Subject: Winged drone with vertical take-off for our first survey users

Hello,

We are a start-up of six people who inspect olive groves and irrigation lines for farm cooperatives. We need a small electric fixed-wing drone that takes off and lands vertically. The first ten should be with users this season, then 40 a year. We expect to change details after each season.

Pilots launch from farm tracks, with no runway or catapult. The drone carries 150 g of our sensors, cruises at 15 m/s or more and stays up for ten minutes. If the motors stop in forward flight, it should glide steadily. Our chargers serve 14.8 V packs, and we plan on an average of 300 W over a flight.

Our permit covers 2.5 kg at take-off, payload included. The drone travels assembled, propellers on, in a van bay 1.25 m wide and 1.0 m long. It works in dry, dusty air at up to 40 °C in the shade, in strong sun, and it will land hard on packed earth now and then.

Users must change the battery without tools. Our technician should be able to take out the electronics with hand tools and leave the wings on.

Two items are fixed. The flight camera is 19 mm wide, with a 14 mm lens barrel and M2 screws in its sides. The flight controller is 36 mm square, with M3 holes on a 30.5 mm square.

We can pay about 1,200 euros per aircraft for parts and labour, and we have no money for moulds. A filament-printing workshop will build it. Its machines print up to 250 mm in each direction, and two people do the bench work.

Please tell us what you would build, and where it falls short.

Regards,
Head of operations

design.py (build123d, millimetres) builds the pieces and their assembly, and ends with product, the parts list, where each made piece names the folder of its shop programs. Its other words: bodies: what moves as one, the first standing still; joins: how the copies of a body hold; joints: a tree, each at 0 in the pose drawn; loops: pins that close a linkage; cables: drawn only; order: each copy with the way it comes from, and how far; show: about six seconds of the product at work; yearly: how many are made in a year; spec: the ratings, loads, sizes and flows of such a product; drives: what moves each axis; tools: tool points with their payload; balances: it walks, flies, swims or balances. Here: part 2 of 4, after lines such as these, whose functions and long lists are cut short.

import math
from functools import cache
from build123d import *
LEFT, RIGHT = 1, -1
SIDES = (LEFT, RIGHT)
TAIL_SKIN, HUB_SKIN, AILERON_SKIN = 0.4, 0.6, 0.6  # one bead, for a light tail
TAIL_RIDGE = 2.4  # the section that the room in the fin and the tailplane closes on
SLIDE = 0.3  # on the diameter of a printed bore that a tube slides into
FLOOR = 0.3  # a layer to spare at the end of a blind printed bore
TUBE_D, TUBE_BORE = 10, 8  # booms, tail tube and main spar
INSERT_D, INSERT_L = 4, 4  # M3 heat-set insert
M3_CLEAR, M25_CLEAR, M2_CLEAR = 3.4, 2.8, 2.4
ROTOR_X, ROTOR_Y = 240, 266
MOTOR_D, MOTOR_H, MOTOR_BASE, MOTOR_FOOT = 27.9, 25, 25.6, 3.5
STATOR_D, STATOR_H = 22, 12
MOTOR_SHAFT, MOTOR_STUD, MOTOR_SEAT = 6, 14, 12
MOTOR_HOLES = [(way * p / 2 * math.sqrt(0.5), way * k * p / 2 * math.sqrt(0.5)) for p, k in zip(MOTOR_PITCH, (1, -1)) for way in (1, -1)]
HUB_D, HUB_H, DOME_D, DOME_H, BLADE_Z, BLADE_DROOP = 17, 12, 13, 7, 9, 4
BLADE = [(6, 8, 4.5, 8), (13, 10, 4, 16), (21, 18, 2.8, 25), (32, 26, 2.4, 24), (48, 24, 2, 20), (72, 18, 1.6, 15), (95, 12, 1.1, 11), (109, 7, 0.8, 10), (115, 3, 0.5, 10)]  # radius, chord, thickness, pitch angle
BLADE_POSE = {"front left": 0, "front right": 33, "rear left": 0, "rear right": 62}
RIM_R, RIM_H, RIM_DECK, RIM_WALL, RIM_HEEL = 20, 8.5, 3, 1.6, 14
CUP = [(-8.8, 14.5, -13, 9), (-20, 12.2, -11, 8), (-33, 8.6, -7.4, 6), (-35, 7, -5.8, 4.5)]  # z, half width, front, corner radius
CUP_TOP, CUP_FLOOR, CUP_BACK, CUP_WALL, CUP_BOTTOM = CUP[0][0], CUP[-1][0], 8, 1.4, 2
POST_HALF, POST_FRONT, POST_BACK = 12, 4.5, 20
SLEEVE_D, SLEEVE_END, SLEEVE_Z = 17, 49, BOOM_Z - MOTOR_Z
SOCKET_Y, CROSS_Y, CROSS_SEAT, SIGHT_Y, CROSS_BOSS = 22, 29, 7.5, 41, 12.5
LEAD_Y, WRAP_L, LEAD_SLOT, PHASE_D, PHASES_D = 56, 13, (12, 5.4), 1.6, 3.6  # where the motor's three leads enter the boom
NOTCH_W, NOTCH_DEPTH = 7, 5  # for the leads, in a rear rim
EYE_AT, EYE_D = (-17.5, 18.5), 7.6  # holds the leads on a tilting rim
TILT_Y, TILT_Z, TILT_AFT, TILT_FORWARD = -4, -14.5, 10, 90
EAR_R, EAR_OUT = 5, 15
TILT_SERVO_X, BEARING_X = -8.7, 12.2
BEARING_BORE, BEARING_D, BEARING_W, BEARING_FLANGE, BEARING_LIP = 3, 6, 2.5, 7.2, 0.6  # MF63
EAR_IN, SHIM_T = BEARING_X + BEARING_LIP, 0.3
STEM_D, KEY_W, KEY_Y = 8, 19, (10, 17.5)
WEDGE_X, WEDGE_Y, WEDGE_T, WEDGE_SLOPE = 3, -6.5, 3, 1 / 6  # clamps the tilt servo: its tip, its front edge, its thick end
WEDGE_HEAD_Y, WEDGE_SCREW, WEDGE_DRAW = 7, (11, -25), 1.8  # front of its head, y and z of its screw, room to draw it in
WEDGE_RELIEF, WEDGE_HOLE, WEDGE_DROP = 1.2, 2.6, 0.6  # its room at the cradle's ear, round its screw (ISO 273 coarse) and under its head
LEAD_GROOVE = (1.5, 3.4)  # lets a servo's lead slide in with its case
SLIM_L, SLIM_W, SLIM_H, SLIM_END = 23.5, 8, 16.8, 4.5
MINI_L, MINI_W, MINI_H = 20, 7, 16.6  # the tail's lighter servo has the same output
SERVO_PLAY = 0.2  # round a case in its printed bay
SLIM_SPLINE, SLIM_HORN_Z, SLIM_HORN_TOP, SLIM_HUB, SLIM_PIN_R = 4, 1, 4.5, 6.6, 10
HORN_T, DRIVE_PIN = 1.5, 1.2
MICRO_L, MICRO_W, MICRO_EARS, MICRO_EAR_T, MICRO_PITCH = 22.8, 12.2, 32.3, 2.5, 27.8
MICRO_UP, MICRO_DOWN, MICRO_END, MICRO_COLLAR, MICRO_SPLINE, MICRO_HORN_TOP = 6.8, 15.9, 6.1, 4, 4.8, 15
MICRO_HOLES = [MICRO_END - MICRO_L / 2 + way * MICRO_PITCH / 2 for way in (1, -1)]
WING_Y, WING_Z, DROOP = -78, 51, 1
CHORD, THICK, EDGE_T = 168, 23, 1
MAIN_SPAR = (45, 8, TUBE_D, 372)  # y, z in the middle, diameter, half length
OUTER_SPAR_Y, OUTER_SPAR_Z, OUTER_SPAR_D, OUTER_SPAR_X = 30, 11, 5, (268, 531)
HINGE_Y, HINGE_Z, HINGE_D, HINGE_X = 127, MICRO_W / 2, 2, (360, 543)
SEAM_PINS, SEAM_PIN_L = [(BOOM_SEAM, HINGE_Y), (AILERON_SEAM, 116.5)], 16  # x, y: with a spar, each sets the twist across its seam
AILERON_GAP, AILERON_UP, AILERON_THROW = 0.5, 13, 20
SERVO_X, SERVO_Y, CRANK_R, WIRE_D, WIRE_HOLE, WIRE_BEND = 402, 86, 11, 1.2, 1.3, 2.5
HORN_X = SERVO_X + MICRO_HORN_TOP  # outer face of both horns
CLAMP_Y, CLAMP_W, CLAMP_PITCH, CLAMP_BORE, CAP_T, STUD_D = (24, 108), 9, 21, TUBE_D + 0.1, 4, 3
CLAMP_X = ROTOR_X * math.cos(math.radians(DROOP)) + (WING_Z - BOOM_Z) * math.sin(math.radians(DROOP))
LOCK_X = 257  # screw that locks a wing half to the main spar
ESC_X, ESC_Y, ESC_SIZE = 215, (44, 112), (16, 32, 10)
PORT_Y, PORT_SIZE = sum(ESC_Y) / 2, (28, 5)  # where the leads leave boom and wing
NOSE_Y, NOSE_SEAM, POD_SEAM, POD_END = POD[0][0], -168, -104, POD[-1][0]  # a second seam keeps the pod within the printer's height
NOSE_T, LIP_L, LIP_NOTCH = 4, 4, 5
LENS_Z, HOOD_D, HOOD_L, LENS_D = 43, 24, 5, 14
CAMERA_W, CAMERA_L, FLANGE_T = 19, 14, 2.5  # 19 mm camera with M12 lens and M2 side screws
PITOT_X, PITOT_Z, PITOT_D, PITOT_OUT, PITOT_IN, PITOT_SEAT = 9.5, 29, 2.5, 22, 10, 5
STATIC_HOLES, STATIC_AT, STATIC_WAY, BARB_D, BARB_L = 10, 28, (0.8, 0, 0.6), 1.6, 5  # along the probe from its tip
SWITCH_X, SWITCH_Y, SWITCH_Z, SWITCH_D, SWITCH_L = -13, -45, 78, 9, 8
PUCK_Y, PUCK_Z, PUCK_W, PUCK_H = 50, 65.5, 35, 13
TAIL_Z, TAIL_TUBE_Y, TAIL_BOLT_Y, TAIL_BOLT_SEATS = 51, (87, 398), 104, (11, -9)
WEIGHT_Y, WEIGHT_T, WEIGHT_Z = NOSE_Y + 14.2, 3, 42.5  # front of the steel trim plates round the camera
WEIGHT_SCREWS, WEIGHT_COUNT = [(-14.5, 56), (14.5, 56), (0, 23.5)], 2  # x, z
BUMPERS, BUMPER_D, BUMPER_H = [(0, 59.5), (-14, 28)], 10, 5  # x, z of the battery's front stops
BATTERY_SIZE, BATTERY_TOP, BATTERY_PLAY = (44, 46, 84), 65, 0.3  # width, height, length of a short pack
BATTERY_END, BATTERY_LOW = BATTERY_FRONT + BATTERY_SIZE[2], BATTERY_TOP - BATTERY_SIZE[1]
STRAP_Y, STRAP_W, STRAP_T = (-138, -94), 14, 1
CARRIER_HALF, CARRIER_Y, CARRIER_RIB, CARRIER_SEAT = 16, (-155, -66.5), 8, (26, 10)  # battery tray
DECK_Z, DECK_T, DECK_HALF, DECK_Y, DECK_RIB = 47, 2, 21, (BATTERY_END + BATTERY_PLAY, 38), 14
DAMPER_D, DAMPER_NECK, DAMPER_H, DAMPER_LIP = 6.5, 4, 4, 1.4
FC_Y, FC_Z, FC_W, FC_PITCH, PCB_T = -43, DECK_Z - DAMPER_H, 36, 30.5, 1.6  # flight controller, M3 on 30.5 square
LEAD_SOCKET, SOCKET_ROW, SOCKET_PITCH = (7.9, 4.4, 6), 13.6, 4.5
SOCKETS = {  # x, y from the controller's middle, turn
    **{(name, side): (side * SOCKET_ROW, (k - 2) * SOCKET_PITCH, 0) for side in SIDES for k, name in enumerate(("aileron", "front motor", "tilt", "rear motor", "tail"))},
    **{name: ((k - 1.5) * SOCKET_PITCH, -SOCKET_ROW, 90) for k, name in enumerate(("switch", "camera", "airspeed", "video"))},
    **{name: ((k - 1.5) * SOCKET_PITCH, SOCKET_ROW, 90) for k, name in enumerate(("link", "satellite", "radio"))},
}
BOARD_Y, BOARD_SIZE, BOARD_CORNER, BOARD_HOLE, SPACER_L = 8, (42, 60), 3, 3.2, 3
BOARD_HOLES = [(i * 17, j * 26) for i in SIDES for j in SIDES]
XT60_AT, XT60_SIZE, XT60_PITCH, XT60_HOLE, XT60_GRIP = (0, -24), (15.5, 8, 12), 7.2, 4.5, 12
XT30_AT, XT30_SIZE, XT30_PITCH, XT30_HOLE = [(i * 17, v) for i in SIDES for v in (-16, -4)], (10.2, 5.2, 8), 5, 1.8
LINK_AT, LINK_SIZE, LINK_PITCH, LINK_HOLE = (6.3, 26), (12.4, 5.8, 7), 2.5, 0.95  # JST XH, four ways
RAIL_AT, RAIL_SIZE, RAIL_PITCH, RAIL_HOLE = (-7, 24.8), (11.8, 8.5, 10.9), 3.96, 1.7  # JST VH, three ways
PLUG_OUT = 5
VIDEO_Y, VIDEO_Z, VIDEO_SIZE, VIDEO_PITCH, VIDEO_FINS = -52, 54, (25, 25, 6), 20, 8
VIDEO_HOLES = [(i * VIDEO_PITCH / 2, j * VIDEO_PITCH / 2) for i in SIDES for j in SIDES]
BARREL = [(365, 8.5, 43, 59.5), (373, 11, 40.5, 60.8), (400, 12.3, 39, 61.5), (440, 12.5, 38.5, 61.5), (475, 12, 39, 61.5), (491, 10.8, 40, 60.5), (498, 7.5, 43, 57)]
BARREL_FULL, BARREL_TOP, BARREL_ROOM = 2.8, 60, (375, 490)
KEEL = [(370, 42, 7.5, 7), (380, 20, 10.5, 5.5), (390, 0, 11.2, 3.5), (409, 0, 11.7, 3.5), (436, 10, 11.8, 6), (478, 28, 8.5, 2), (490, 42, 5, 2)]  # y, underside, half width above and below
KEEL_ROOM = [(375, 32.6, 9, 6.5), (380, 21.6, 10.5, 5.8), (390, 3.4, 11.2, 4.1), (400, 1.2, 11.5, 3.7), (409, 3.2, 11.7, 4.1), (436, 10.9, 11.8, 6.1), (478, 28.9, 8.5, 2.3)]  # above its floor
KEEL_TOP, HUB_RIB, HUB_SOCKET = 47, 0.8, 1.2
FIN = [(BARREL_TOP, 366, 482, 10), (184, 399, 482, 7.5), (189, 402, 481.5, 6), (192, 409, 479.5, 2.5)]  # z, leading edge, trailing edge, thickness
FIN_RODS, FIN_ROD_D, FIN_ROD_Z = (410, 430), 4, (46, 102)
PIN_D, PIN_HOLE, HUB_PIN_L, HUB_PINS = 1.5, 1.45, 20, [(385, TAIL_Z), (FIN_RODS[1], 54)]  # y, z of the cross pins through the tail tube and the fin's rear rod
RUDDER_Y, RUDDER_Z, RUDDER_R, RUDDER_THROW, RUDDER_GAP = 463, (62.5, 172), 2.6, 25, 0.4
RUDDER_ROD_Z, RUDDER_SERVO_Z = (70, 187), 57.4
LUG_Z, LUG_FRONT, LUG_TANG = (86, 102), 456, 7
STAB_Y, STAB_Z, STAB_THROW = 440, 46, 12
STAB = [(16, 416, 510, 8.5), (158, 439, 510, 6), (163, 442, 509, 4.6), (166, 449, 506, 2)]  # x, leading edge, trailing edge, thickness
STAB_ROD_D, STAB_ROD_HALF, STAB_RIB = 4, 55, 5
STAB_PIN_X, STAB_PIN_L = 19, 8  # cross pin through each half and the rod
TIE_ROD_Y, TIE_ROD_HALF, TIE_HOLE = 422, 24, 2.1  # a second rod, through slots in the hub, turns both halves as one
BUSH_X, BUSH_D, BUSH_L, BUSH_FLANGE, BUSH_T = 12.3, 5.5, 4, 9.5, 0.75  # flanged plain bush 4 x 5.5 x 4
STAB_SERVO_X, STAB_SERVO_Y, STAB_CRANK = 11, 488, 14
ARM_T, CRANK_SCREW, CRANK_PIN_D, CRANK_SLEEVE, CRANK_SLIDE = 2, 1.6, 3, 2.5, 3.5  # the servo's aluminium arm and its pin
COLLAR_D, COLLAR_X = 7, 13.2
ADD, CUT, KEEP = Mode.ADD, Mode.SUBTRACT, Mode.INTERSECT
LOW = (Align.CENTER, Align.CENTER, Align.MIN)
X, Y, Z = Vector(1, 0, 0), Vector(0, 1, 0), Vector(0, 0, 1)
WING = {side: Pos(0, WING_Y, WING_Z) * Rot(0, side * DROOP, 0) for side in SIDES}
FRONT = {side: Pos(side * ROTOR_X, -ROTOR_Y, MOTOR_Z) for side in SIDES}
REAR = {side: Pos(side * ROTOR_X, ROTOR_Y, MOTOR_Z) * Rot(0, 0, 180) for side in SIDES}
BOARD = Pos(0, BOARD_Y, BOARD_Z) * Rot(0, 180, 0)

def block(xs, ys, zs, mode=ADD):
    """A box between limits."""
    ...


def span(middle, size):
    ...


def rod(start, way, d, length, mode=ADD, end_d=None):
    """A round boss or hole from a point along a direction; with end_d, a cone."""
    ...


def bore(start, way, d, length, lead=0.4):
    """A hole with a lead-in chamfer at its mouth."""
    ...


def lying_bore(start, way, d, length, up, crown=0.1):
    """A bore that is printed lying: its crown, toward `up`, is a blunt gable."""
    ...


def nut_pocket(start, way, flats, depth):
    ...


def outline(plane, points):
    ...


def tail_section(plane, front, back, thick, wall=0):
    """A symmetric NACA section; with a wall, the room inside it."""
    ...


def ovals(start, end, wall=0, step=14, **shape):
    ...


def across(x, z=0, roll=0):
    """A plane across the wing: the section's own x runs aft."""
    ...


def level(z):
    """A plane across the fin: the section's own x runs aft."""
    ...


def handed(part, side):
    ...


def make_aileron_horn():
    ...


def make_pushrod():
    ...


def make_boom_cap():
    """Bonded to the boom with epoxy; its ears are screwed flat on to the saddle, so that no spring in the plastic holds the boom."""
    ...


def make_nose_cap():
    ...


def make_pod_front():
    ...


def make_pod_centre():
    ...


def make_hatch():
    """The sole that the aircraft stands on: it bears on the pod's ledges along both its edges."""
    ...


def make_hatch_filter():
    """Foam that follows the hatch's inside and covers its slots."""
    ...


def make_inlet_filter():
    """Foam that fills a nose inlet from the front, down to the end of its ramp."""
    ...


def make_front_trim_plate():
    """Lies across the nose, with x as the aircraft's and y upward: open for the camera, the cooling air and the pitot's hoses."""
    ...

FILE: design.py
def make_pitot_block():
    with BuildPart() as pad:
        with BuildSketch(Plane.XZ.offset(-NOSE_Y)):
            with Locations((PITOT_X - 0.5, PITOT_Z)):
                RectangleRounded(11, 9, 2.5)
            with Locations((0, LENS_Z)):
                Circle(HOOD_D / 2 + 0.4, mode=CUT)
        extrude(amount=3)
        rod((PITOT_X, NOSE_Y, PITOT_Z), Y, PITOT_SEAT, NOSE_T)
        bore((PITOT_X, NOSE_Y - 3, PITOT_Z), Y, PITOT_D + 0.2, 10)
    return pad.part


# ---------------------------------------------------------------- motor housings

def rim_outline(z, heel, wall=0):
    with BuildSketch(Plane.XY.offset(z)) as rim:
        r, heel = RIM_R - wall, heel - wall
        touch = math.atan2(r, heel) - math.acos(r / math.hypot(r, heel))
        x, y = r * math.cos(touch), r * math.sin(touch)
        with BuildLine():
            Polyline((x, y), (heel, r), (-heel, r), (-x, y))
            ThreePointArc((-x, y), (0, -r), (x, y))
        make_face()
        fillet(rim.vertices().group_by(Axis.Y)[-1], 5 - wall)
    return rim.sketch


def cup_sections(wall=0):
    sections = []
    for z, half, front, corner in CUP[:-1] if wall else CUP:
        with BuildSketch(Plane.XY.offset(z)) as section:
            with Locations((0, (front + CUP_BACK) / 2)):
                RectangleRounded(2 * (half - wall), CUP_BACK - front - 2 * wall, corner - wall)
        sections.append(section.sketch.face())
    return sections


def rim_blank(heel):
    with BuildPart() as rim:
        extrude(rim_outline(0, heel), -RIM_H)
        chamfer(rim.faces().sort_by(Axis.Z)[-1].edges(), 1)
        extrude(rim_outline(-RIM_DECK, heel, RIM_WALL), -RIM_H, mode=CUT)
        for x, y in MOTOR_HOLES:
            rod((x, y, 0), -Z, M3_CLEAR, RIM_DECK, CUT)
    return rim.part


@cache
def cup_skin():
    with BuildPart() as post:
        with BuildSketch(Plane.XY.offset(CUP_TOP)):
            with Locations((0, (POST_FRONT + POST_BACK) / 2)):
                RectangleRounded(2 * POST_HALF, POST_BACK - POST_FRONT, 4.5)
        extrude(amount=CUP_FLOOR + 1 - CUP_TOP)
        fillet(post.faces().sort_by(Axis.Z)[0].edges(), 3.5)
    with BuildPart() as sleeve:
        rod((0, POST_BACK - 4, SLEEVE_Z), Y, SLEEVE_D, SLEEVE_END - POST_BACK + 4)
        fillet(sleeve.edges().filter_by(GeomType.CIRCLE).sort_by(Axis.Y)[-1], 1.5)
        rod((-CROSS_BOSS, CROSS_Y, SLEEVE_Z), X, 8.5, 2 * CROSS_BOSS)
    with BuildPart() as cup:
        loft(cup_sections(), ruled=True)
        add([post.part, sleeve.part])
        lying_bore((0, SLEEVE_END, SLEEVE_Z), -Y, TUBE_D + 0.2, SLEEVE_END - SOCKET_Y, -Z)
        rod((-20, CROSS_Y, SLEEVE_Z), X, M25_CLEAR, 40, CUT)
    return cup.part


def cross_seats(way):
    """Seats for the head and the nut of the screw through the boom."""
    rod((way * CROSS_SEAT, CROSS_Y, SLEEVE_Z), way * X, 5, 6, CUT)
    nut_pocket((-way * CROSS_SEAT, CROSS_Y, SLEEVE_Z), -way * X, 5.2, 6)


TUNNEL_Y = (TILT_Y - SLIM_END - SERVO_PLAY, TILT_Y - SLIM_END + SLIM_L + SERVO_PLAY)
TUNNEL_Z = (TILT_Z - SLIM_W / 2 - 2 * SERVO_PLAY, TILT_Z + SLIM_W / 2)
WEDGE_TOP, WEDGE_FOOT = TILT_Z - SLIM_W / 2, WEDGE_SCREW[1] - 3.5


def wedge(xs, ys, mode):
    """The wedge under the tilt servo, or the ramp that it rides up."""
    ramp = [(x, WEDGE_TOP - WEDGE_T + (x - TILT_SERVO_X) * WEDGE_SLOPE) for x in xs]
    extrude(outline(Plane.XZ.offset(-ys[0]), [*ramp, (xs[1], WEDGE_TOP), (xs[0], WEDGE_TOP)]), ys[1] - ys[0], dir=Y, mode=mode)


def ear_recess(x, way):
    """Room for an ear through the whole tilt."""
    r = EAR_R + 0.4
    with BuildSketch(across(x)) as room:
        with Locations((TILT_Y, TILT_Z)):
            Circle(r)
            Polygon((-20, -r), (0, -r), (r, 0), (r + 15 * math.tan(math.radians(TILT_AFT + 2)), 15), (-20, 15), align=None)
    extrude(room.sketch, 10, dir=way * X, mode=CUT)


def make_front_cup():
    with BuildPart() as cup:
        add(cup_skin())
        cross_seats(1)
        with BuildSketch(across(-10)):  # sight windows: the boom is seen to be home
            with Locations((SIGHT_Y, SLEEVE_Z)):
                SlotOverall(7, 4.5, rotation=60)
        extrude(amount=20, mode=CUT)
        # the tilt joint's seats
        block((-20, TILT_SERVO_X + SLIM_H), TUNNEL_Y, TUNNEL_Z, CUT)
        block((-20, 0), (TUNNEL_Y[1] - 1, TUNNEL_Y[1] + LEAD_GROOVE[0]), (TUNNEL_Z[0], TUNNEL_Z[0] + LEAD_GROOVE[1]), CUT)
        wedge((-20, TILT_SERVO_X + SLIM_H), (WEDGE_Y - SERVO_PLAY, TUNNEL_Y[1]), CUT)
        block((-20, TILT_SERVO_X + WEDGE_DRAW), (WEDGE_HEAD_Y - SERVO_PLAY, TUNNEL_Y[1]), (WEDGE_FOOT - WEDGE_DROP, WEDGE_TOP), CUT)
        rod((TILT_SERVO_X + WEDGE_DRAW, *WEDGE_SCREW), X, 3, 7.5, CUT)
        block((-4, TILT_SERVO_X + SLIM_H), (TUNNEL_Y[1] - 1, POST_BACK - 1.5), (SLEEVE_Z - 3, TUNNEL_Z[1]), CUT)
        rod((0, TUNNEL_Y[1], SLEEVE_Z), Y, TUBE_BORE, 10, CUT)
        ear_recess(TILT_SERVO_X - 0.6, -1)
        ear_recess(BEARING_X - 0.5, 1)  # the insert stands proud, and bears on the inner ring alone
        rod((0, TILT_Y, TILT_Z), X, INSERT_D, BEARING_X, CUT)
        extrude(outline(Plane.YZ, [(TILT_Y - 5.5, CUP_TOP + 0.5), (TILT_Y - 10, CUP_TOP - 4), (TILT_Y - 10, CUP_TOP + 0.5)]), 20, both=True, mode=CUT)
    return cup.part


def make_servo_plug():
    """A wedge with a head: its screw draws it under the tilt servo, and so clamps the case against the tunnel's roof."""
    back = TUNNEL_Y[1] - SERVO_PLAY
    with BuildPart() as plug:
        wedge((TILT_SERVO_X, WEDGE_X), (WEDGE_Y, back), ADD)
        block((-POST_HALF, TILT_SERVO_X + WEDGE_RELIEF), (WEDGE_Y, WEDGE_HEAD_Y), (WEDGE_FOOT, WEDGE_TOP), CUT)
        block((-POST_HALF, TILT_SERVO_X), (WEDGE_HEAD_Y, back), (WEDGE_FOOT, WEDGE_TOP))
        block((-POST_HALF, TILT_SERVO_X - WEDGE_DRAW), (WEDGE_HEAD_Y, back), (WEDGE_TOP, TUNNEL_Z[1] - 1))
        rod((-POST_HALF, *WEDGE_SCREW), X, WEDGE_HOLE, POST_HALF, CUT)
    return plug.part


def make_tilt_cradle():
    slot_end = TILT_SERVO_X - SLIM_HORN_TOP
    with BuildPart() as cradle:
        add(rim_blank(RIM_HEEL))
        rod((0, 0, 0), -Z, MOTOR_SHAFT + 1, RIM_DECK, CUT)
        block(span(0, 2 * POST_HALF + 1), (POST_BACK - 8, RIM_R + 1), (-RIM_H - 1, -RIM_DECK), CUT)  # clears the cup when tilted aft
        rod((*EYE_AT, 0), -Z, EYE_D, RIM_H)  # turns the motor's leads downward, away from the blades
        bore((*EYE_AT, 0), -Z, PHASES_D + 0.2, RIM_H, 0.6)
        for inner, way in ((TILT_SERVO_X - SLIM_HORN_Z, -1), (EAR_IN, 1)):  # ears
            with BuildSketch(across(inner)):
                with Locations((TILT_Y, TILT_Z)):
                    Circle(EAR_R)
                    Rectangle(2 * EAR_R, -TILT_Z - 1.5, align=(Align.CENTER, Align.MIN))
            extrude(amount=EAR_OUT - abs(inner), dir=way * X)
            gusset = [(way * x, z) for x, z in ((EAR_OUT, -1.5), (EAR_OUT + 2.5, -1.5), (EAR_OUT + 2.5, -RIM_H), (EAR_OUT, -RIM_H - 2.5))]
            extrude(outline(Plane.XZ.offset(-TILT_Y), gusset), EAR_R, both=True)
        with BuildSketch(across(slot_end)):  # the horn slides in from below and drives by its flanks
            with Locations((TILT_Y, TILT_Z)):
                add(horn_outline(SLIM_HUB, SLIM_PIN_R, 0.05), rotation=90)
                Rectangle(SLIM_HUB + 0.1, 2 * EAR_R, align=(Align.CENTER, Align.MAX))
        extrude(amount=SLIM_HORN_TOP - SLIM_HORN_Z + 0.1, mode=CUT)
        rod((-EAR_OUT, TILT_Y, TILT_Z), X, M2_CLEAR - 0.2, 3, CUT)
        rod((-EAR_OUT, TILT_Y, TILT_Z), X, 4.5, 1.25, CUT, 2)
        bore((EAR_IN, TILT_Y, TILT_Z), X, BEARING_D, EAR_OUT - EAR_IN + 1, 0.1)
    return cradle.part


def make_rear_cup():
    with BuildPart() as cup:
        add(cup_skin())
        cross_seats(-1)
        loft(cup_sections(CUP_WALL), mode=CUT)
        block(span(0, KEY_W), KEY_Y, (CUP_FLOOR + 4, 0), CUT)
        rod((0, 0, CUP_FLOOR), Z, M3_CLEAR, CUP_BOTTOM + 1, CUT)
    return cup.part


def make_motor_plate():
    foot = CUP_FLOOR + CUP_BOTTOM
    with BuildPart() as plate:
        add(rim_blank(POST_HALF))
        rod((0, 0, -1), -Z, STEM_D, -foot - 1 - FLOOR)  # one screw pulls this stem, and so the ribs on to the cup's lip
        chamfer(plate.faces().sort_by(Axis.Z)[0].edges(), 0.6)
        block(span(0, KEY_W - 0.2), (KEY_Y[0] + 0.1, KEY_Y[1] - 0.1), (CUP_TOP - 5, -1))  # key in the cup's post
        block(span(0, KEY_W - 0.2), (KEY_Y[0] + 0.1, RIM_R - 1), (-RIM_H, -1))
        block(span(0, 2.4), (CUP[0][2], KEY_Y[0] + 1), (CUP_TOP, -1))
        block(span(0, 2 * CUP[0][1]), span(0, 2.4), (CUP_TOP, -1))
        rod((0, 0, 0), -Z, MOTOR_SHAFT + 0.5, 1.5, CUT)
        rod((0, 0, foot), Z, INSERT_D, -foot - RIM_DECK - 2, CUT)
        block(span(0, KEY_W - 3.4), (KEY_Y[0] + 1.7, KEY_Y[1] - 1.7), (CUP_TOP - 6, -RIM_DECK - 1.5), CUT)
        extrude(outline(Plane.YZ, [(RIM_R - 7, 0), (RIM_R + 1, 0), (RIM_R + 1, -NOTCH_DEPTH)]), NOTCH_W / 2, both=True, mode=CUT)
    return plate.part


# ---------------------------------------------------------------- tail

def keel_sections(rows, wall=0):
    return [outline(Plane.XZ.offset(-y), [(wall - below, z), (below - wall, z), (above - wall, KEEL_TOP), (wall - above, KEEL_TOP)]) for y, z, above, below in rows]


def make_tail_hub():
    shape = dict(rows=BARREL, full=BARREL_FULL, step=7)
    rudder_bay, stab_bay = (span(y + SLIM_END - MINI_L / 2, MINI_L + 2 * SERVO_PLAY) for y in (RUDDER_Y, STAB_SERVO_Y))
    bay_w, socket_r, rudder_floor, stab_floor = MINI_W + 2 * SERVO_PLAY, TUBE_D / 2 + HUB_SOCKET, RUDDER_SERVO_Z - MINI_H, STAB_SERVO_X - MINI_H
    with BuildPart() as room:  # its walls stand upright on the bed and its floor closes in short, sloping bridges, so that it needs no supports
        loft(ovals(*BARREL_ROOM, HUB_SKIN, **shape))
        loft(keel_sections(KEEL_ROOM, HUB_SKIN), ruled=True)
        block((-20, 20), (0, 600), (BARREL_TOP - HUB_SKIN, 70), CUT)
        with BuildSketch(Plane.XZ.offset(-TAIL_TUBE_Y[1] - HUB_SOCKET)):  # the tube's socket
            with Locations((0, TAIL_Z)):
                Circle(socket_r)
                Polygon((-socket_r * 0.7, socket_r * 0.7), (socket_r * 0.7, socket_r * 0.7), (1.5, BARREL_TOP - TAIL_Z), (-1.5, BARREL_TOP - TAIL_Z), align=None)
        extrude(amount=TAIL_TUBE_Y[1] - BARREL[0][0], mode=CUT)
        for y, z in HUB_PINS:
            block((-20, 20), span(y, PIN_D + 2), (z - PIN_D / 2 - 1, 70), CUT)
        for y in FIN_RODS:
            rod((0, y, FIN_ROD_Z[0] - HUB_SOCKET), Z, FIN_ROD_D + 0.2 + 2 * HUB_SOCKET, 20, CUT)
        with BuildSketch(Plane.XZ.offset(-FIN_RODS[0])):  # a frame stands on the skid; the leads pass its window
            Rectangle(40, 140)
            with Locations((0, KEEL_TOP - 13)):
                Rectangle(9, 9, rotation=45, mode=CUT)
        extrude(amount=HUB_SKIN / 2, both=True, mode=CUT)
        block(span(0, bay_w + 2 * HUB_RIB), (rudder_bay[0] - LEAD_GROOVE[0] - HUB_RIB, rudder_bay[1] + HUB_RIB), (rudder_floor - 1.2, 70), CUT)
        wall = [(stab_floor, 70), (stab_floor - HUB_RIB, 70), (stab_floor - HUB_RIB, STAB_Z - 2.5), (stab_floor - 4, STAB_Z - 7), (stab_floor, 30)]  # the tailplane's servo stands on it
        extrude(outline(Plane.XZ.offset(2 - stab_bay[0]), wall), 30, dir=Y, mode=CUT)
        extrude(outline(Plane.XZ.offset(2 - stab_bay[0]), [(5, 36), (20, 36), (20, BARREL_TOP), (10, BARREL_TOP)]), 30, dir=Y, mode=CUT)  # frame round the tailplane's servo
        for side in SIDES:
            rod((side * (BUSH_X - BUSH_L + BUSH_T), STAB_Y, STAB_Z), side * X, BUSH_D + 3, 4, CUT, BUSH_D + 11)
    with BuildPart() as hub:
        loft(ovals(BARREL[0][0], BARREL[-1][0], **shape))
        loft(keel_sections(KEEL), ruled=True)
        block((-20, 20), (0, 600), (BARREL_TOP, 70), CUT)
        add(room.part, mode=CUT)
        lying_bore((0, BARREL[0][0], TAIL_Z), Y, TUBE_D + 0.2, TAIL_TUBE_Y[1] - BARREL[0][0], -Z)
        rod((0, TAIL_TUBE_Y[1] - 1, TAIL_Z), Y, TUBE_BORE, 4, CUT)
        for y in FIN_RODS:
            bore((0, y, BARREL_TOP), -Z, FIN_ROD_D + 0.2, BARREL_TOP - FIN_ROD_Z[0] + FLOOR, 0.3)
        for y, z in HUB_PINS:
            rod((-20, y, z), X, PIN_HOLE, 40, CUT)
        for side in SIDES:
            rod((side * BUSH_X, STAB_Y, STAB_Z), side * X, BUSH_FLANGE + 1, 2, CUT)
            bore((side * BUSH_X, STAB_Y, STAB_Z), -side * X, BUSH_D, BUSH_L, 0.2)
        with BuildSketch(Plane.YZ):
            with BuildLine(mode=Mode.PRIVATE) as swing:
                CenterArc((STAB_Y, STAB_Z), STAB_Y - TIE_ROD_Y, 179 - STAB_THROW, 2 * STAB_THROW + 2)
            SlotArc(swing.wire(), HINGE_D + 1)
        extrude(amount=20, both=True, mode=CUT)
        seat = [(bay_w / 2, 70), (bay_w / 2, rudder_floor + SERVO_PLAY), (MINI_W / 2 - 2, rudder_floor - 2)]  # the servo stands on two sloping ledges
        extrude(outline(Plane.XZ.offset(-rudder_bay[0]), seat + [(-x, z) for x, z in seat[::-1]]), rudder_bay[1] - rudder_bay[0], dir=Y, mode=CUT)
        block(span(0, LEAD_GROOVE[1]), (rudder_bay[0] - LEAD_GROOVE[0], RUDDER_Y), (rudder_floor - 2, 70), CUT)
        block(span(0, LEAD_GROOVE[1]), (rudder_bay[0] - 4, rudder_bay[0]), (rudder_floor - 2, rudder_floor + 4), CUT)  # way for the servo's lead
        block((stab_floor, 20), stab_bay, span(STAB_Z, bay_w), CUT)
        block((7.5, 20), stab_bay, (STAB_Z - 8, STAB_Z), CUT)  # no feather edge under the servo
        rod((stab_floor + 1, stab_bay[0] + 3, STAB_Z), -X, 4.5, 2.5, CUT)  # way for the servo's lead
    return hub.part


def make_fin():
    cove = RUDDER_R + RUDDER_GAP
    with BuildPart() as room:
        loft([tail_section(level(z), *sizes, TAIL_SKIN) for z, *sizes in (*FIN[:2], (*FIN[2][:3], TAIL_RIDGE))], ruled=True)  # closes in a gable
        block((-9, 9), (RUDDER_Y - cove - HUB_RIB, 600), (0, 200), CUT)
        block((-9, 9), (LUG_FRONT + 2, 600), (0, RUDDER_Z[0] + 1), CUT)
        block((-9, 9), (0, 600), (0, BARREL_TOP + HUB_RIB), CUT)
        for y in FIN_RODS:
            block((-9, 9), span(y, TAIL_SKIN), (0, FIN[1][0] - 1), CUT)
            rod((0, y, 0), Z, FIN_ROD_D + 0.2 + 2 * HUB_RIB, FIN_ROD_Z[1] + 1.5, CUT)
        extrude(outline(Plane.YZ, [(LUG_FRONT + 3, LUG_Z[0] - 15), (LUG_FRONT + 3, LUG_Z[1] + 2), (LUG_FRONT - LUG_TANG - 1.5, LUG_Z[1] + 2), (LUG_FRONT - LUG_TANG - 1.5, LUG_Z[0] - 2)]), 9, both=True, mode=CUT)
    with BuildPart() as fin:
        loft([tail_section(level(z), *sizes) for z, *sizes in FIN], ruled=True)
        add(room.part, mode=CUT)
        block((-9, 9), (RUDDER_Y - cove, 600), (0, RUDDER_Z[1] + RUDDER_GAP + 0.2), CUT)
        block((-9, 9), (RUDDER_Y - SLIM_HUB / 2 - 0.7, 600), (0, RUDDER_Z[0]), CUT)
        extrude(outline(Plane.YZ, [(LUG_FRONT, LUG_Z[0] - 0.1), (RUDDER_Y, LUG_Z[0] - 0.1), (RUDDER_Y, LUG_Z[1] + 4), (LUG_FRONT, LUG_Z[1] - 3)]), 9, both=True, mode=CUT)
        block((-1.1, 1.1), (LUG_FRONT - LUG_TANG - 0.2, RUDDER_Y), (LUG_Z[0] - 0.1, LUG_Z[1] - 3), CUT)
        for y in FIN_RODS:
            bore((0, y, BARREL_TOP), Z, FIN_ROD_D + 0.2, FIN_ROD_Z[1] - BARREL_TOP + 0.5)
        rod((0, RUDDER_Y, RUDDER_Z[1]), Z, HINGE_D + 0.1, 30, CUT)
        block((-9, 9), span(RUDDER_Y, HINGE_D + 0.1), (FIN[2][0] + 0.3, 200), CUT)
    return fin.part


def make_rudder():
    with BuildPart() as rudder:
        with BuildSketch(level(RUDDER_Z[0])):
            Polygon((RUDDER_Y, -RUDDER_R), (FIN[0][2], -EDGE_T / 2), (FIN[0][2], EDGE_T / 2), (RUDDER_Y, RUDDER_R), align=None)
            with Locations((RUDDER_Y, 0)):
                Circle(RUDDER_R - 0.05)
        extrude(amount=RUDDER_Z[1] - RUDDER_Z[0])
        notch = RUDDER_Y + RUDDER_R + RUDDER_GAP + 0.4
        block((-9, 9), (0, notch), (LUG_Z[0] - SLIDE, LUG_Z[1] + SLIDE), CUT)
        taper = (RUDDER_R - EDGE_T / 2) / (FIN[0][2] - RUDDER_Y)  # hollow above the drive pin
        inside = [(y, side * (RUDDER_R - taper * (y - RUDDER_Y) - TAIL_SKIN)) for y, side in ((notch + HUB_RIB, -1), (FIN[0][2] - 2, -1), (FIN[0][2] - 2, 1), (notch + HUB_RIB, 1))]
        extrude(outline(level(RUDDER_Z[0] + 7.5), inside), RUDDER_Z[1] - RUDDER_Z[0] - 8.5, dir=Z, mode=CUT)
        bore((0, RUDDER_Y, RUDDER_Z[1]), -Z, HINGE_D + SLIDE, RUDDER_Z[1] - RUDDER_ROD_Z[0] + 1, 0.3)
        rod((0, RUDDER_Y + SLIM_PIN_R, RUDDER_Z[0]), Z, DRIVE_PIN + 0.1, 6, CUT)
    return rudder.part


def make_hinge_lug():
    with BuildPart() as lug:
        with BuildSketch(level(LUG_Z[0])):
            with Locations((LUG_FRONT, 0)):
                Rectangle(LUG_TANG, 2, align=(Align.MAX, Align.CENTER))
            Polygon((LUG_FRONT, -RUDDER_R - 0.2), (RUDDER_Y, -RUDDER_R), (RUDDER_Y, RUDDER_R), (LUG_FRONT, RUDDER_R + 0.2), align=None)
            with Locations((RUDDER_Y, 0)):
                Circle(RUDDER_R - 0.05)
        extrude(amount=LUG_Z[1] - LUG_Z[0])
        shoulder = LUG_Z[1] - 3.2  # the fin's notch has a sloping roof
        extrude(outline(Plane.YZ, [(LUG_FRONT - 9, shoulder), (LUG_FRONT, shoulder), (LUG_FRONT + 4, shoulder + 4), (LUG_FRONT - 9, shoulder + 4)]), 9, both=True, mode=CUT)
        bore((0, RUDDER_Y, LUG_Z[1]), -Z, HINGE_D + 0.1, LUG_Z[1] - LUG_Z[0], 0.3)
    return lug.part

def make_tailplane():
    root, pin_y = STAB[0][0], STAB_SERVO_Y - STAB_CRANK
    with BuildPart() as room:
        loft([tail_section(across(x), *sizes, TAIL_SKIN) for x, *sizes in (*STAB[:2], (*STAB[2][:3], TAIL_RIDGE))], ruled=True)  # closes in a gable
        block((0, root + HUB_RIB), (0, 600), (-9, 9), CUT)
        block((0, root + STAB_RIB), (pin_y - 3.5, pin_y + CRANK_SLIDE + 3.5), (-9, 9), CUT)
        block((0, STAB_PIN_X + 2.5), span(STAB_Y, STAB_ROD_D + 3), (-9, 9), CUT)
        block((0, TIE_ROD_HALF + 1.8), (0, TIE_ROD_Y + 2.2), (-9, 9), CUT)
        rod((0, STAB_Y, 0), X, STAB_ROD_D + 0.2 + 2 * HUB_RIB, STAB_ROD_HALF + 1.3, CUT)
        for y, end in ((STAB_Y, STAB_ROD_HALF + 40), (pin_y - 6, STAB[1][0] - 1)):
            block((0, end), span(y, TAIL_SKIN), (-9, 9), CUT)
    with BuildPart() as half:
        loft([tail_section(across(x), *sizes) for x, *sizes in STAB], ruled=True)
        add(room.part, mode=CUT)
        bore((root, STAB_Y, 0), X, STAB_ROD_D + 0.2, STAB_ROD_HALF - root + 0.5)
        bore((root, TIE_ROD_Y, 0), X, TIE_HOLE, TIE_ROD_HALF - root + FLOOR, 0.2)
        rod((TIE_ROD_HALF + FLOOR, TIE_ROD_Y, 0), X, TIE_HOLE, 0.6, CUT, 0.1)
        rod((STAB_PIN_X, STAB_Y, -9), Z, PIN_HOLE, 18, CUT)
        with BuildSketch(across(root)):  # slot for the servo's pin
            with Locations((pin_y + CRANK_SLIDE / 2 - 0.2, 0)):
                SlotCenterToCenter(CRANK_SLIDE + 0.4, CRANK_PIN_D + 0.15)
        extrude(amount=STAB_RIB - 1, mode=CUT)
    return half.part


def make_power_board():
    with BuildPart() as board:
        with BuildSketch():
            RectangleRounded(*BOARD_SIZE, BOARD_CORNER)
            with Locations(*BOARD_HOLES):
                Circle(BOARD_HOLE / 2, mode=CUT)
            for places, grid, hole in (([XT60_AT], (XT60_PITCH, 0, 2, 1), XT60_HOLE), (XT30_AT, (0, XT30_PITCH, 1, 2), XT30_HOLE),
                                       ([LINK_AT], (LINK_PITCH, 0, 4, 1), LINK_HOLE), ([RAIL_AT], (RAIL_PITCH, 0, 3, 1), RAIL_HOLE)):
                with Locations(*places), GridLocations(*grid):
                    Circle(hole / 2, mode=CUT)
        extrude(amount=PCB_T)
    return board.part


# ---------------------------------------------------------------- bought units

def horn_outline(hub, reach, play=0):
    with BuildSketch() as arm:
        Circle(hub / 2 + play)
        Polygon((0, -2.5 - play), (reach, -1.9 - play), (reach, 1.9 + play), (0, 2.5 + play), align=None)
        with Locations((reach, 0)):
            Circle(2 + play)
    return arm.sketch


def tube(d, inside, length):
    """Along z from 0."""
    with BuildPart() as piece:
        Cylinder(d / 2, length, align=LOW)
        if inside:
            Cylinder(inside / 2, length, align=LOW, mode=CUT)
    return piece.part


def module(size, corner=1.5):
    """A small unit in its case or shrink sleeve, standing on z = 0."""
    with BuildPart() as unit:
        with BuildSketch():
            RectangleRounded(*size[:2], corner)
        extrude(amount=size[2])
        fillet(unit.faces().sort_by(Axis.Z)[-1].edges(), min(corner * 0.6, size[2] * 0.3))
    return unit.part


BOOM_HALF = ROTOR_Y - SOCKET_Y


def boom(side):
    with BuildPart() as piece:
        rod((0, -BOOM_HALF, 0), Y, TUBE_D, 2 * BOOM_HALF)
        rod((0, -BOOM_HALF, 0), Y, TUBE_BORE, 2 * BOOM_HALF, CUT)
        for end in SIDES:
            rod((-TUBE_D, end * (ROTOR_Y - CROSS_Y), 0), X, 2.6, 2 * TUBE_D, CUT)
            with BuildSketch():
                with Locations((0, end * (ROTOR_Y - LEAD_Y))):
                    SlotOverall(*LEAD_SLOT, rotation=90)
            extrude(amount=TUBE_D, mode=CUT)
        for y in CLAMP_Y:
            rod((0, WING_Y + y, 0), -Z, STUD_D, TUBE_D, CUT)
        with BuildSketch(Plane.YZ):
            with Locations((WING_Y + PORT_Y, 0)):
                SlotOverall(*PORT_SIZE)
        extrude(amount=-side * TUBE_D, mode=CUT)
    return piece.part


def make_port_grommet():
    """Lines the slot in the middle of a boom that runs along y; it looks along +x."""
    length, width = PORT_SIZE
    with BuildPart() as grommet:
        with BuildSketch(Plane.YZ):
            SlotOverall(length + 2, width + 2)
        extrude(amount=TUBE_D)
        rod((0, -length, 0), Y, TUBE_D + 1.4, 2 * length, KEEP)
        rod((0, -length, 0), Y, TUBE_D, 2 * length, CUT)
        with BuildSketch(Plane.YZ.offset(2.8)):
            SlotOverall(length, width)
        extrude(amount=2)
        with BuildSketch(Plane.YZ):
            SlotOverall(length - 1, width - 1)
        extrude(amount=TUBE_D, mode=CUT)
    return grommet.part


def make_tailplane_rod():
    with BuildPart() as piece:
        rod((-STAB_ROD_HALF, 0, 0), X, STAB_ROD_D, 2 * STAB_ROD_HALF)
        for side in SIDES:
            rod((side * STAB_PIN_X, 0, -STAB_ROD_D), Z, PIN_D, 2 * STAB_ROD_D, CUT)
    return piece.part


def make_pinned_fin_rod():
    with BuildPart() as piece:
        rod((0, 0, 0), Z, FIN_ROD_D, FIN_ROD_Z[1] - FIN_ROD_Z[0])
        rod((-FIN_ROD_D, 0, HUB_PINS[1][1] - FIN_ROD_Z[0]), X, PIN_D, 2 * FIN_ROD_D, CUT)
    return piece.part


def make_main_spar():
    with BuildPart() as spar:
        rod((-MAIN_SPAR[3], 0, 0), X, TUBE_D, 2 * MAIN_SPAR[3])
        rod((-MAIN_SPAR[3], 0, 0), X, TUBE_BORE, 2 * MAIN_SPAR[3], CUT)
        for side in SIDES:
            rod((side * (LOCK_X + 0.1), 0, 0), -Z, 3.2, TUBE_D, CUT)
    return spar.part


def make_tail_tube():
    start, end = TAIL_TUBE_Y
    with BuildPart() as piece:
        rod((0, start, 0), Y, TUBE_D, end - start)
        rod((0, start, 0), Y, TUBE_BORE, end - start, CUT)
        rod((-TUBE_D, TAIL_BOLT_Y, 0), X, 2.6, 2 * TUBE_D, CUT)
        rod((-TUBE_D, HUB_PINS[0][0], 0), X, PIN_D, 2 * TUBE_D, CUT)  # drilled in the same jig: it sets the tail level with the wing
    return piece.part


def make_lead_wrap():
    """Lines the boom's slot, and its spout grips the three leads."""
    with BuildPart() as liner:
        with BuildSketch():
            SlotOverall(*LEAD_SLOT, rotation=90)
        extrude(amount=TUBE_D)
        rod((0, -WRAP_L / 2, 0), Y, TUBE_D + 1, WRAP_L, KEEP)
        rod((0, -WRAP_L / 2, 0), Y, TUBE_BORE, WRAP_L, CUT)
    with BuildPart() as wrap:
        rod((0, -WRAP_L / 2, 0), Y, TUBE_D + 2, WRAP_L)
        rod((0, 4, 1.5), (0, -0.8, 0.6), PHASES_D + 2.4, 10)
        block((-9, 9), span(0, WRAP_L), (-9, 15), KEEP)
        rod((0, -WRAP_L / 2, 0), Y, TUBE_D, WRAP_L, CUT)
        add(liner.part)
        rod((0, 4, 1.5), (0, -0.8, 0.6), PHASES_D, 14, CUT)
    return wrap.part


def make_pitot_tube():
    """A pitot-static probe along z: total pressure through its core, static pressure from four side holes through its jacket to a second barb."""
    length = PITOT_OUT + PITOT_IN
    with BuildPart() as probe:
        rod((0, 0, 0), Z, PITOT_D, length - 3)
        chamfer(probe.edges().group_by(Axis.Z)[0], 0.5)
        rod((0, 0, STATIC_AT - 1), STATIC_WAY, BARB_D, BARB_L)
        rod((0, 0, STATIC_AT - 1), STATIC_WAY, 0.8, BARB_L, CUT)
        rod((0, 0, STATIC_HOLES - 1), Z, PITOT_D - 0.6, STATIC_AT - STATIC_HOLES + 1.5, CUT)
        for way in (X, Y):
            rod(Z * STATIC_HOLES - way * PITOT_D, way, 0.5, 2 * PITOT_D, CUT)
        rod((0, 0, 1), Z, 1.3, length - 1)
        rod((0, 0, 0), Z, 0.8, length, CUT)
    return probe.part


def make_motor_base():
    with BuildPart() as base:
        with BuildSketch():
            Circle(MOTOR_BASE / 2)
            with PolarLocations(MOTOR_BASE / 2 + 1, 4):
                Circle(MOTOR_BASE * 0.17, mode=CUT)  # open between the four feet
        extrude(amount=MOTOR_FOOT)
        Cylinder(STATOR_D * 0.2, MOTOR_H - 3, align=LOW)  # bearing tube
        for x, y in MOTOR_HOLES:
            rod((x, y, 0), Z, 3, MOTOR_FOOT, CUT)
        Cylinder(STATOR_D * 0.1 + 0.1, MOTOR_H, align=LOW, mode=CUT)
    return base.part


def make_motor_windings():
    with BuildPart() as stator:
        with Locations((0, 0, (MOTOR_FOOT + MOTOR_H - 2.6) / 2)):
            Cylinder(STATOR_D / 2, STATOR_H)
            Cylinder(STATOR_D / 2 - 1, MOTOR_H - 3.4 - MOTOR_FOOT)
            Cylinder(STATOR_D * 0.2, MOTOR_H, mode=CUT)
            with PolarLocations(STATOR_D * 0.42, 12):
                Box(STATOR_D * 0.3, STATOR_D * 0.04, MOTOR_H, mode=CUT)
    return stator.part


def make_motor_bell():
    with BuildPart() as bell:
        rod((0, 0, MOTOR_FOOT + 0.5), Z, MOTOR_D, MOTOR_H - MOTOR_FOOT - 1.5)
        chamfer(bell.edges().group_by(Axis.Z)[-1], 1.4)
        rod((0, 0, MOTOR_FOOT), Z, STATOR_D + 0.5, MOTOR_H - MOTOR_FOOT - 2.5, CUT)
        with BuildSketch(Plane.XY.offset(MOTOR_H)):
            with PolarLocations((MOTOR_SEAT + STATOR_D) / 4 + 0.3, 6, 30):
                RectangleRounded(4.2, 4.8, 0.9)  # air windows
        extrude(amount=-3, mode=CUT)
        rod((0, 0, MOTOR_H - 2.5), Z, MOTOR_SEAT, 2.5)
        rod((0, 0, 0.5), Z, STATOR_D * 0.2, MOTOR_H - 1)
        rod((0, 0, MOTOR_H), Z, MOTOR_SHAFT, MOTOR_STUD)
    return bell.part


@cache
def propeller():
    """Turns anticlockwise, seen from above."""
    with BuildPart() as blade:
        sections = []
        for r, chord, thick, pitch in BLADE:
            plane = Plane(origin=(r, 0, BLADE_Z - BLADE_DROOP * (r / BLADE[-1][0]) ** 2), x_dir=(0, -math.cos(math.radians(pitch)), -math.sin(math.radians(pitch))), z_dir=-X)
            turns = [math.radians(a) for a in (20, 60, 100, 140, 180, 220, 260, 300, 340)]
            points = [plane.from_local_coords((chord * (0.14 + math.cos(a) / 2), thick / 2 * math.sin(a) * (1 - 0.4 * math.cos(a)))) for a in turns]
            sections.append(Face(Wire([Edge.make_spline(points, parameters=turns), Edge.make_line(points[-1], points[0])])))
        loft(sections)
    with BuildPart() as prop:
        with BuildSketch(Plane.XZ):
            with BuildLine():
                Polyline((0, HUB_H + DOME_H), (0, 0), (HUB_D / 2, 0), (HUB_D / 2 + 1, 1.5), (HUB_D / 2 + 1, 4), (HUB_D / 2, 5), (HUB_D / 2, HUB_H), (DOME_D / 2, HUB_H + 1))
                ThreePointArc((DOME_D / 2, HUB_H + 1), (DOME_D / 2 - 1.6, HUB_H + 4.6), (1.5, HUB_H + DOME_H))
                Line((1.5, HUB_H + DOME_H), (0, HUB_H + DOME_H))
            make_face()
        revolve(axis=Axis.Z)
        with PolarLocations(0, 2, 90):
            add(blade.part)
        for side in SIDES:  # a boss on each blade's root
            rod((0, side * (HUB_D / 2 + 3), BLADE_Z), Z, 4, 3.2)
        Cylinder(MOTOR_SHAFT / 2, MOTOR_STUD + 1, align=LOW, mode=CUT)
    return prop.part


def servo_case(length, width, height):
    with BuildPart() as case:
        block((SLIM_END - length, SLIM_END), span(0, width), (-height, 0))
        fillet(case.edges().filter_by(Axis.Z), 0.8)
        rod((0, 0, 0), Z, SLIM_HUB, SLIM_HORN_Z - 0.4)
        rod((0, 0, -2), Z, SLIM_SPLINE + 0.2, 5, CUT)
    return case.part


def make_slim_output():
    with BuildPart() as output:
        rod((0, 0, -2), Z, SLIM_SPLINE, SLIM_HORN_TOP + 1.2)
        rod((0, 0, -1), Z, 2, SLIM_HORN_TOP + 1, CUT)
    return output.part


def slim_arm(reach, thick=HORN_T, hole=DRIVE_PIN + 0.04):
    with BuildPart() as horn:
        rod((0, 0, SLIM_HORN_Z), Z, SLIM_HUB, SLIM_HORN_TOP - SLIM_HORN_Z)
        with BuildSketch(Plane.XY.offset(SLIM_HORN_TOP)):
            add(horn_outline(SLIM_HUB, reach))
        extrude(amount=-thick)
        rod((0, 0, 0), Z, SLIM_SPLINE, SLIM_HORN_TOP - 0.8, CUT)
        rod((0, 0, 0), Z, 2.2, SLIM_HORN_TOP, CUT)
        rod((reach, 0, 0), Z, hole, SLIM_HORN_TOP, CUT)
    return horn.part


def make_micro_case():
    middle = MICRO_END - MICRO_L / 2
    with BuildPart() as case:
        block(span(middle, MICRO_L), span(0, MICRO_W), (-MICRO_DOWN, MICRO_UP))
        fillet(case.edges().filter_by(Axis.Z), 0.6)
        with BuildSketch():
            with Locations((middle, 0)):
                RectangleRounded(MICRO_EARS, MICRO_W, 1)
            with Locations(*[(x, 0) for x in MICRO_HOLES]):
                Circle(M2_CLEAR / 2, mode=CUT)
        extrude(amount=MICRO_EAR_T)
        rod((0, 0, MICRO_UP), Z, 11.6, MICRO_COLLAR)
        rod((-6.6, 0, MICRO_UP), Z, 5.6, MICRO_COLLAR)
        rod((0, 0, MICRO_UP + MICRO_COLLAR - 2), Z, MICRO_SPLINE + 0.2, 2, CUT)
    return case.part


def make_micro_output():
    with BuildPart() as output:
        rod((0, 0, MICRO_UP + MICRO_COLLAR - 2), Z, MICRO_SPLINE, 5)
    return output.part


def make_micro_horn():
    low = MICRO_UP + MICRO_COLLAR + 0.5
    with BuildPart() as horn:
        rod((0, 0, low), Z, MICRO_SPLINE + 2.4, MICRO_HORN_TOP - low)
        with BuildSketch(Plane.XY.offset(MICRO_HORN_TOP)):
            add(horn_outline(MICRO_SPLINE + 2.4, CRANK_R))
        extrude(amount=-HORN_T)
        rod((0, 0, low), Z, MICRO_SPLINE, 2.5, CUT)
        rod((0, 0, MICRO_HORN_TOP), Z, 3.6, 1)  # its screw
        rod((CRANK_R, 0, low), Z, WIRE_HOLE, 5, CUT)
    return horn.part


def make_camera():
    """The lens looks along -y; y = 0 is the front of the body."""
    with BuildPart() as camera:
        block(span(0, CAMERA_W), (0, CAMERA_L), span(0, CAMERA_W))
        chamfer(camera.edges().filter_by(Axis.Y), 2)
        reach = FLANGE_T + NOSE_T + HOOD_L + 2
        rod((0, 0, 0), -Y, LENS_D, reach)
        rod((0, -reach, 0), Y, LENS_D - 3, 1.2, CUT, 7)
        rod((0, 1.2 - reach, 0), -Y, 6.5, 0.8, ADD, 3)  # the glass
        for side in SIDES:
            rod((side * CAMERA_W / 2, 6, 0), -side * X, 2, 4, CUT)
    return camera.part


def socket_place(name):
    """A socket's place on the flight controller, which lies upside down."""
    x, y, turn = SOCKETS[name]
    return Pos(-x, y, PCB_T) * Rot(0, 0, turn)


def make_flight_controller():
    with BuildPart() as unit:
        with BuildSketch():
            RectangleRounded(FC_W, FC_W, 3)
            with GridLocations(FC_PITCH, FC_PITCH, 2, 2):
                Circle(DAMPER_NECK / 2, mode=CUT)
        extrude(amount=PCB_T)
        add([socket_place(name) * socket(LEAD_SOCKET, 0, 0, 0) for name in SOCKETS])  # keyed, and all open toward the hatch
        block((-5, 5), (-5, 5), (0, PCB_T + 1.4))  # processor
        block((6, 9), (-2, 2), (0, PCB_T + 1))  # gyros
    return unit.part


def make_damper():
    """A silicone grommet in a hole of the flight controller; z = 0 is the board's back."""
    with BuildPart() as damper:
        rod((0, 0, 0), -Z, DAMPER_D, DAMPER_H)
        rod((0, 0, 0), Z, DAMPER_NECK, PCB_T)
        rod((0, 0, PCB_T), Z, DAMPER_D, DAMPER_LIP)
        rod((0, 0, -DAMPER_H), Z, 3, DAMPER_H + PCB_T + DAMPER_LIP, CUT)
    return damper.part


def make_bumper():
    with BuildPart() as bumper:
        rod((0, 0, 0), -Z, BUMPER_D, BUMPER_H)
        fillet(bumper.edges().group_by(Axis.Z)[0], 1)
    return bumper.part


def make_video_transmitter():
    with BuildPart() as unit:
        add(module(VIDEO_SIZE))
        with BuildSketch(Plane.XY.offset(VIDEO_SIZE[2] - 1)):  # its heat sink's fins run with the air
            with GridLocations(2.8, 0, 9, 1):
                Rectangle(0.8, VIDEO_SIZE[1] - 2)
        extrude(amount=VIDEO_FINS + 1)
        for x, y in VIDEO_HOLES:
            block(span(x * 1.1, 7), span(y * 1.1, 7), (PCB_T, 20), CUT)
            rod((x, y, 0), Z, M2_CLEAR, PCB_T, CUT)
    return unit.part


def make_puck():
    with BuildPart() as puck:
        with BuildSketch():
            RectangleRounded(PUCK_W, PUCK_W, 10)
        extrude(amount=PUCK_H)
        fillet(puck.faces().sort_by(Axis.Z)[-1].edges(), 3.5)
    return puck.part


def make_safety_switch():
    with BuildPart() as switch:
        rod((0, 0, 0), -Z, SWITCH_D, SWITCH_L)
        rod((0, 0, 0), -Z, SWITCH_D - 1.6, 0.8, CUT)
        rod((0, 0, -0.8), Z, SWITCH_D - 2.6, 1)
    return switch.part


def make_strap():
    half, top = BATTERY_SIZE[0] / 2, BATTERY_TOP + DECK_T
    with BuildSketch() as held:
        Polygon((-half, BATTERY_LOW), (half, BATTERY_LOW), (half, BATTERY_TOP - 1), (CARRIER_HALF, top), (-CARRIER_HALF, top), (-half, BATTERY_TOP - 1), align=None)
        fillet(held.vertices().group_by(Axis.Y)[0], 3)
    with BuildPart() as strap:
        with BuildSketch(Plane.XZ):
            offset(held.sketch, STRAP_T)
            add(held.sketch, mode=CUT)
        extrude(amount=STRAP_W / 2, both=True)
    return strap.part


def keyed(size, z, mode, less=0):
    """The outline of a power plug: two corners are cut off, so that it goes in one way only."""
    with BuildSketch(Plane.XY.offset(z[0])) as shape:
        Rectangle(size[0] - less, size[1] - less)
        chamfer(shape.vertices().group_by(Axis.X)[0], (size[1] - less) / 4)
    extrude(shape.sketch, z[1] - z[0], mode=mode)


@cache
def socket(size, pitch, hole, ways=2):
    with BuildPart() as part:
        keyed(size, (0, size[2]), ADD)
        for k in range(ways):
            rod(((k - (ways - 1) / 2) * pitch, 0, 0), -Z, hole - 0.25, PCB_T + 1.4)
        keyed(size, (size[2] - 5, size[2]), CUT, 1.6)
    return part.part


def plug(size, grip=PLUG_OUT):
    with BuildPart() as part:
        keyed(size, (size[2], size[2] + grip), ADD)
        keyed(size, (size[2] - 5, size[2]), ADD, 1.57)
    return part.part


def make_outer_ring():
    with BuildPart() as ring:
        rod((0, 0, 0), Z, BEARING_D, BEARING_W)
        rod((0, 0, 0), Z, BEARING_FLANGE, BEARING_LIP)
        rod((0, 0, 0), Z, 4.2, BEARING_W, CUT)
    return ring.part


def make_bush():
    with BuildPart() as bush:
        rod((0, 0, BUSH_T - BUSH_L), Z, BUSH_D + 0.04, BUSH_L)  # oversize as sold, for an H7 seat
        rod((0, 0, 0), Z, BUSH_FLANGE, BUSH_T)
        rod((0, 0, -BUSH_L), Z, STAB_ROD_D + 0.05, 2 * BUSH_L, CUT)
    return bush.part


def cap_screw(d, length):
    head = {1.6: 3, 2: 3.8, 2.5: 4.5, 3: 5.5}[d]
    with BuildPart() as screw:
        rod((0, 0, 0), Z, head, d)
        chamfer(screw.edges().group_by(Axis.Z)[-1], d / 12)
        rod((0, 0, 0), -Z, d, length)
        nut_pocket((0, 0, d), -Z, d - 0.5, d * 0.55)
    return screw.part


def button_screw(length, flange=5.7):
    with BuildPart() as screw:
        rod((0, 0, 0), Z, flange, 0.4)
        rod((0, 0, 0.4), Z, 5.7, 1.25, ADD, 2.8)
        rod((0, 0, 0), -Z, 3, length)
        nut_pocket((0, 0, 1.65), -Z, 2, 1.1)
    return screw.part


def sunk_screw(length):
    with BuildPart() as screw:
        rod((0, 0, 0), -Z, 4.48, 1.24, ADD, 2)
        rod((0, 0, 0), -Z, 2, length)
        nut_pocket((0, 0, 0), -Z, 1.3, 0.9)
    return screw.part


def tapping_screw(d, length):
    head, high = {2.2: (4.2, 1.8), 2.9: (5.6, 2.4)}[d]
    with BuildPart() as screw:
        rod((0, 0, 0), Z, head, high)
        fillet(screw.edges().group_by(Axis.Z)[-1], high * 0.45)
        rod((0, 0, 0), -Z, d, length - 0.8 * d)
        rod((0, 0, 0.8 * d - length), -Z, d, 0.8 * d, ADD, 0.4)
        with Locations((0, 0, high)):
            Box(d, 0.5, high, mode=CUT)
            Box(0.5, d, high, mode=CUT)
    return screw.part


def make_thumb_screw():
    with BuildPart() as screw:
        rod((0, 0, 0), Z, 12, 2.5)
        chamfer(screw.edges(), 0.3)
        with PolarLocations(6, 34):
            Box(0.6, 0.6, 6, rotation=(0, 0, 45), mode=CUT)
        rod((0, 0, 0), -Z, 3, 10)
    return screw.part


def hex_nut(d, flats, height, collar=0):
    """With a collar, a nylon-insert nut."""
    with BuildPart() as nut:
        with BuildSketch():
            RegularPolygon(flats / 2, 6, major_radius=False)
        extrude(amount=height)
        rod((0, 0, 0), Z, flats - 0.4, height + collar)
        rod((0, 0, 0), Z, d, height + collar, CUT)
    return nut.part


def insert(d, length):
    with BuildPart() as piece:
        rod((0, 0, 0), -Z, d + 1, length)
        rod((0, 0, 0), -Z, d, length, CUT)
    return piece.part


# ---------------------------------------------------------------- places

def at(origin, z_dir=Z, x_dir=None):
    return Plane(origin=origin, z_dir=z_dir, x_dir=x_dir).location


def flip(side, v):
    x, y, z = v
    return Vector(side * x, y, z)


def on_wing(side, origin, z_dir=Z, x_dir=None):
    """A place on the left wing half, or its mirror image on the right one."""
    return WING[side] * at(flip(side, origin), flip(side, z_dir), None if x_dir is None else flip(side, x_dir))


def point(place, p=(0, 0, 0)):
    return (place * Pos(*p)).position


def heading(place, v):
    return point(place, v) - place.position


AILERON_SWING = Pos(0, HINGE_Y, HINGE_Z) * Rot(AILERON_UP, 0, 0) * Pos(0, -HINGE_Y, -HINGE_Z)
CRANK = Vector(0, math.sin(math.radians(AILERON_UP)), -math.cos(math.radians(AILERON_UP)))
CRANK_PINS = [Vector(HORN_X, y, HINGE_Z) + CRANK * CRANK_R for y in (SERVO_Y, HINGE_Y)]
TILT_AT = (TILT_SERVO_X, TILT_Y, TILT_Z)
RUDDER_AT = (0, RUDDER_Y, RUDDER_SERVO_Z)
STAB_SERVO_AT = (STAB_SERVO_X, STAB_SERVO_Y, STAB_Z)
STAB_PIN_AT = (STAB_SERVO_X + SLIM_HORN_TOP, STAB_SERVO_Y - STAB_CRANK, STAB_Z)
HOUSINGS = [*FRONT.values(), *REAR.values()]
ROTORS = dict(zip(BLADE_POSE, HOUSINGS))
SPIN = {name: Pos(place.position) * Rot(0, 0, BLADE_POSE[name] - 90) for name, place in ROTORS.items()}
CLAMP_SCREWS = [(x, y) for y in CLAMP_Y for x in span(CLAMP_X, CLAMP_PITCH)]
XT30_PLACES = [BOARD * Pos(u, v, PCB_T) * Rot(0, 0, -90) for u, v in XT30_AT]  # the chamfered side is minus, and stands on the ground pad
XT60_PLACE, LINK_PLACE, RAIL_PLACE = (BOARD * Pos(*spot, PCB_T) for spot in (XT60_AT, LINK_AT, RAIL_AT))
WEIGHT_PLACES = [at((0, WEIGHT_Y + (k + 1) * WEIGHT_T, 0), -Y, X) for k in range(WEIGHT_COUNT)]
PITOT = at((PITOT_X, NOSE_Y - PITOT_OUT, PITOT_Z), Y, (0.8, 0, 0.6))

if __name__ == "__main__":
    horn, pushrod, cap, keeper = make_aileron_horn(), make_pushrod(), make_boom_cap(), tube(3.5, WIRE_D - 0.05, 2)
    front_cup, rear_cup, cradle, plate, servo_plug, wrap = make_front_cup(), make_rear_cup(), make_tilt_cradle(), make_motor_plate(), make_servo_plug(), make_lead_wrap()
    base, windings, bell, ccw, cw = make_motor_base(), make_motor_windings(), make_motor_bell(), propeller(), handed(propeller(), RIGHT)
    slim_case, mini_case, slim_output, slim_horn = servo_case(SLIM_L, SLIM_W, SLIM_H), servo_case(MINI_L, MINI_W, MINI_H), make_slim_output(), slim_arm(SLIM_PIN_R)
    micro_case, micro_output, micro_horn = make_micro_case(), make_micro_output(), make_micro_horn()
    tailplane, bush, collar, strap, nut = make_tailplane(), make_bush(), tube(COLLAR_D, STAB_ROD_D + 0.2, STAB[0][0] - COLLAR_X), make_strap(), hex_nut(2.5, 5, 2.2, 1.3)
    outer_spar, hinge_rod = tube(OUTER_SPAR_D, 3, OUTER_SPAR_X[1] - OUTER_SPAR_X[0]), tube(HINGE_D, 0, HINGE_X[1] - HINGE_X[0])
    grommet, seam_pin, hub_pin, stab_pin = make_port_grommet(), tube(HINGE_D, 0, SEAM_PIN_L), tube(PIN_D, 0, HUB_PIN_L), tube(PIN_D, 0, STAB_PIN_L)
    front_weight, weight_screw, bumper, inlet_filter = make_front_trim_plate(), button_screw(10), make_bumper(), make_inlet_filter()
    damper, lead_plug, m2_insert, wedge_screw = make_damper(), plug(LEAD_SOCKET), insert(2, 3), cap_screw(2, 10)
    inner_ring, outer_ring, shim = tube(3.9, BEARING_BORE, BEARING_W), make_outer_ring(), tube(4, BEARING_BORE + 0.1, SHIM_T)
    esc, spacer, xt30_socket, xt30_plug = module(ESC_SIZE, 3), tube(6, BOARD_HOLE, SPACER_L), socket(XT30_SIZE, XT30_PITCH, XT30_HOLE), plug(XT30_SIZE)
    m3_insert, motor_screw, clamp_screw, lock_screw, cross_screw = insert(3, INSERT_L), button_screw(6), button_screw(8, 6.9), button_screw(12), cap_screw(2.5, 20)
    small_screw, servo_screw, board_screw = (tapping_screw(*size) for size in ((2.2, 6.5), (2.2, 9.5), (2.9, 13)))
    horn_screw, camera_screw = sunk_screw(6), cap_screw(2, 6)
    tilt_horns, tail_horns = [FRONT[s] * at(TILT_AT, -X, Z) for s in SIDES], [at(RUDDER_AT, Z, Y), at(STAB_SERVO_AT, X, -Y)]
    assembly = Compound(children=[
        Pos() * make_pod_centre(),  # Pod centre-1
        Pos() * make_pod_front(),  # Pod front-1
        Pos() * make_nose_cap(),  # Nose cap-1
        Pos() * make_hatch(),  # Hatch-1
        Pos() * make_hatch_filter(),  # Hatch filter-1
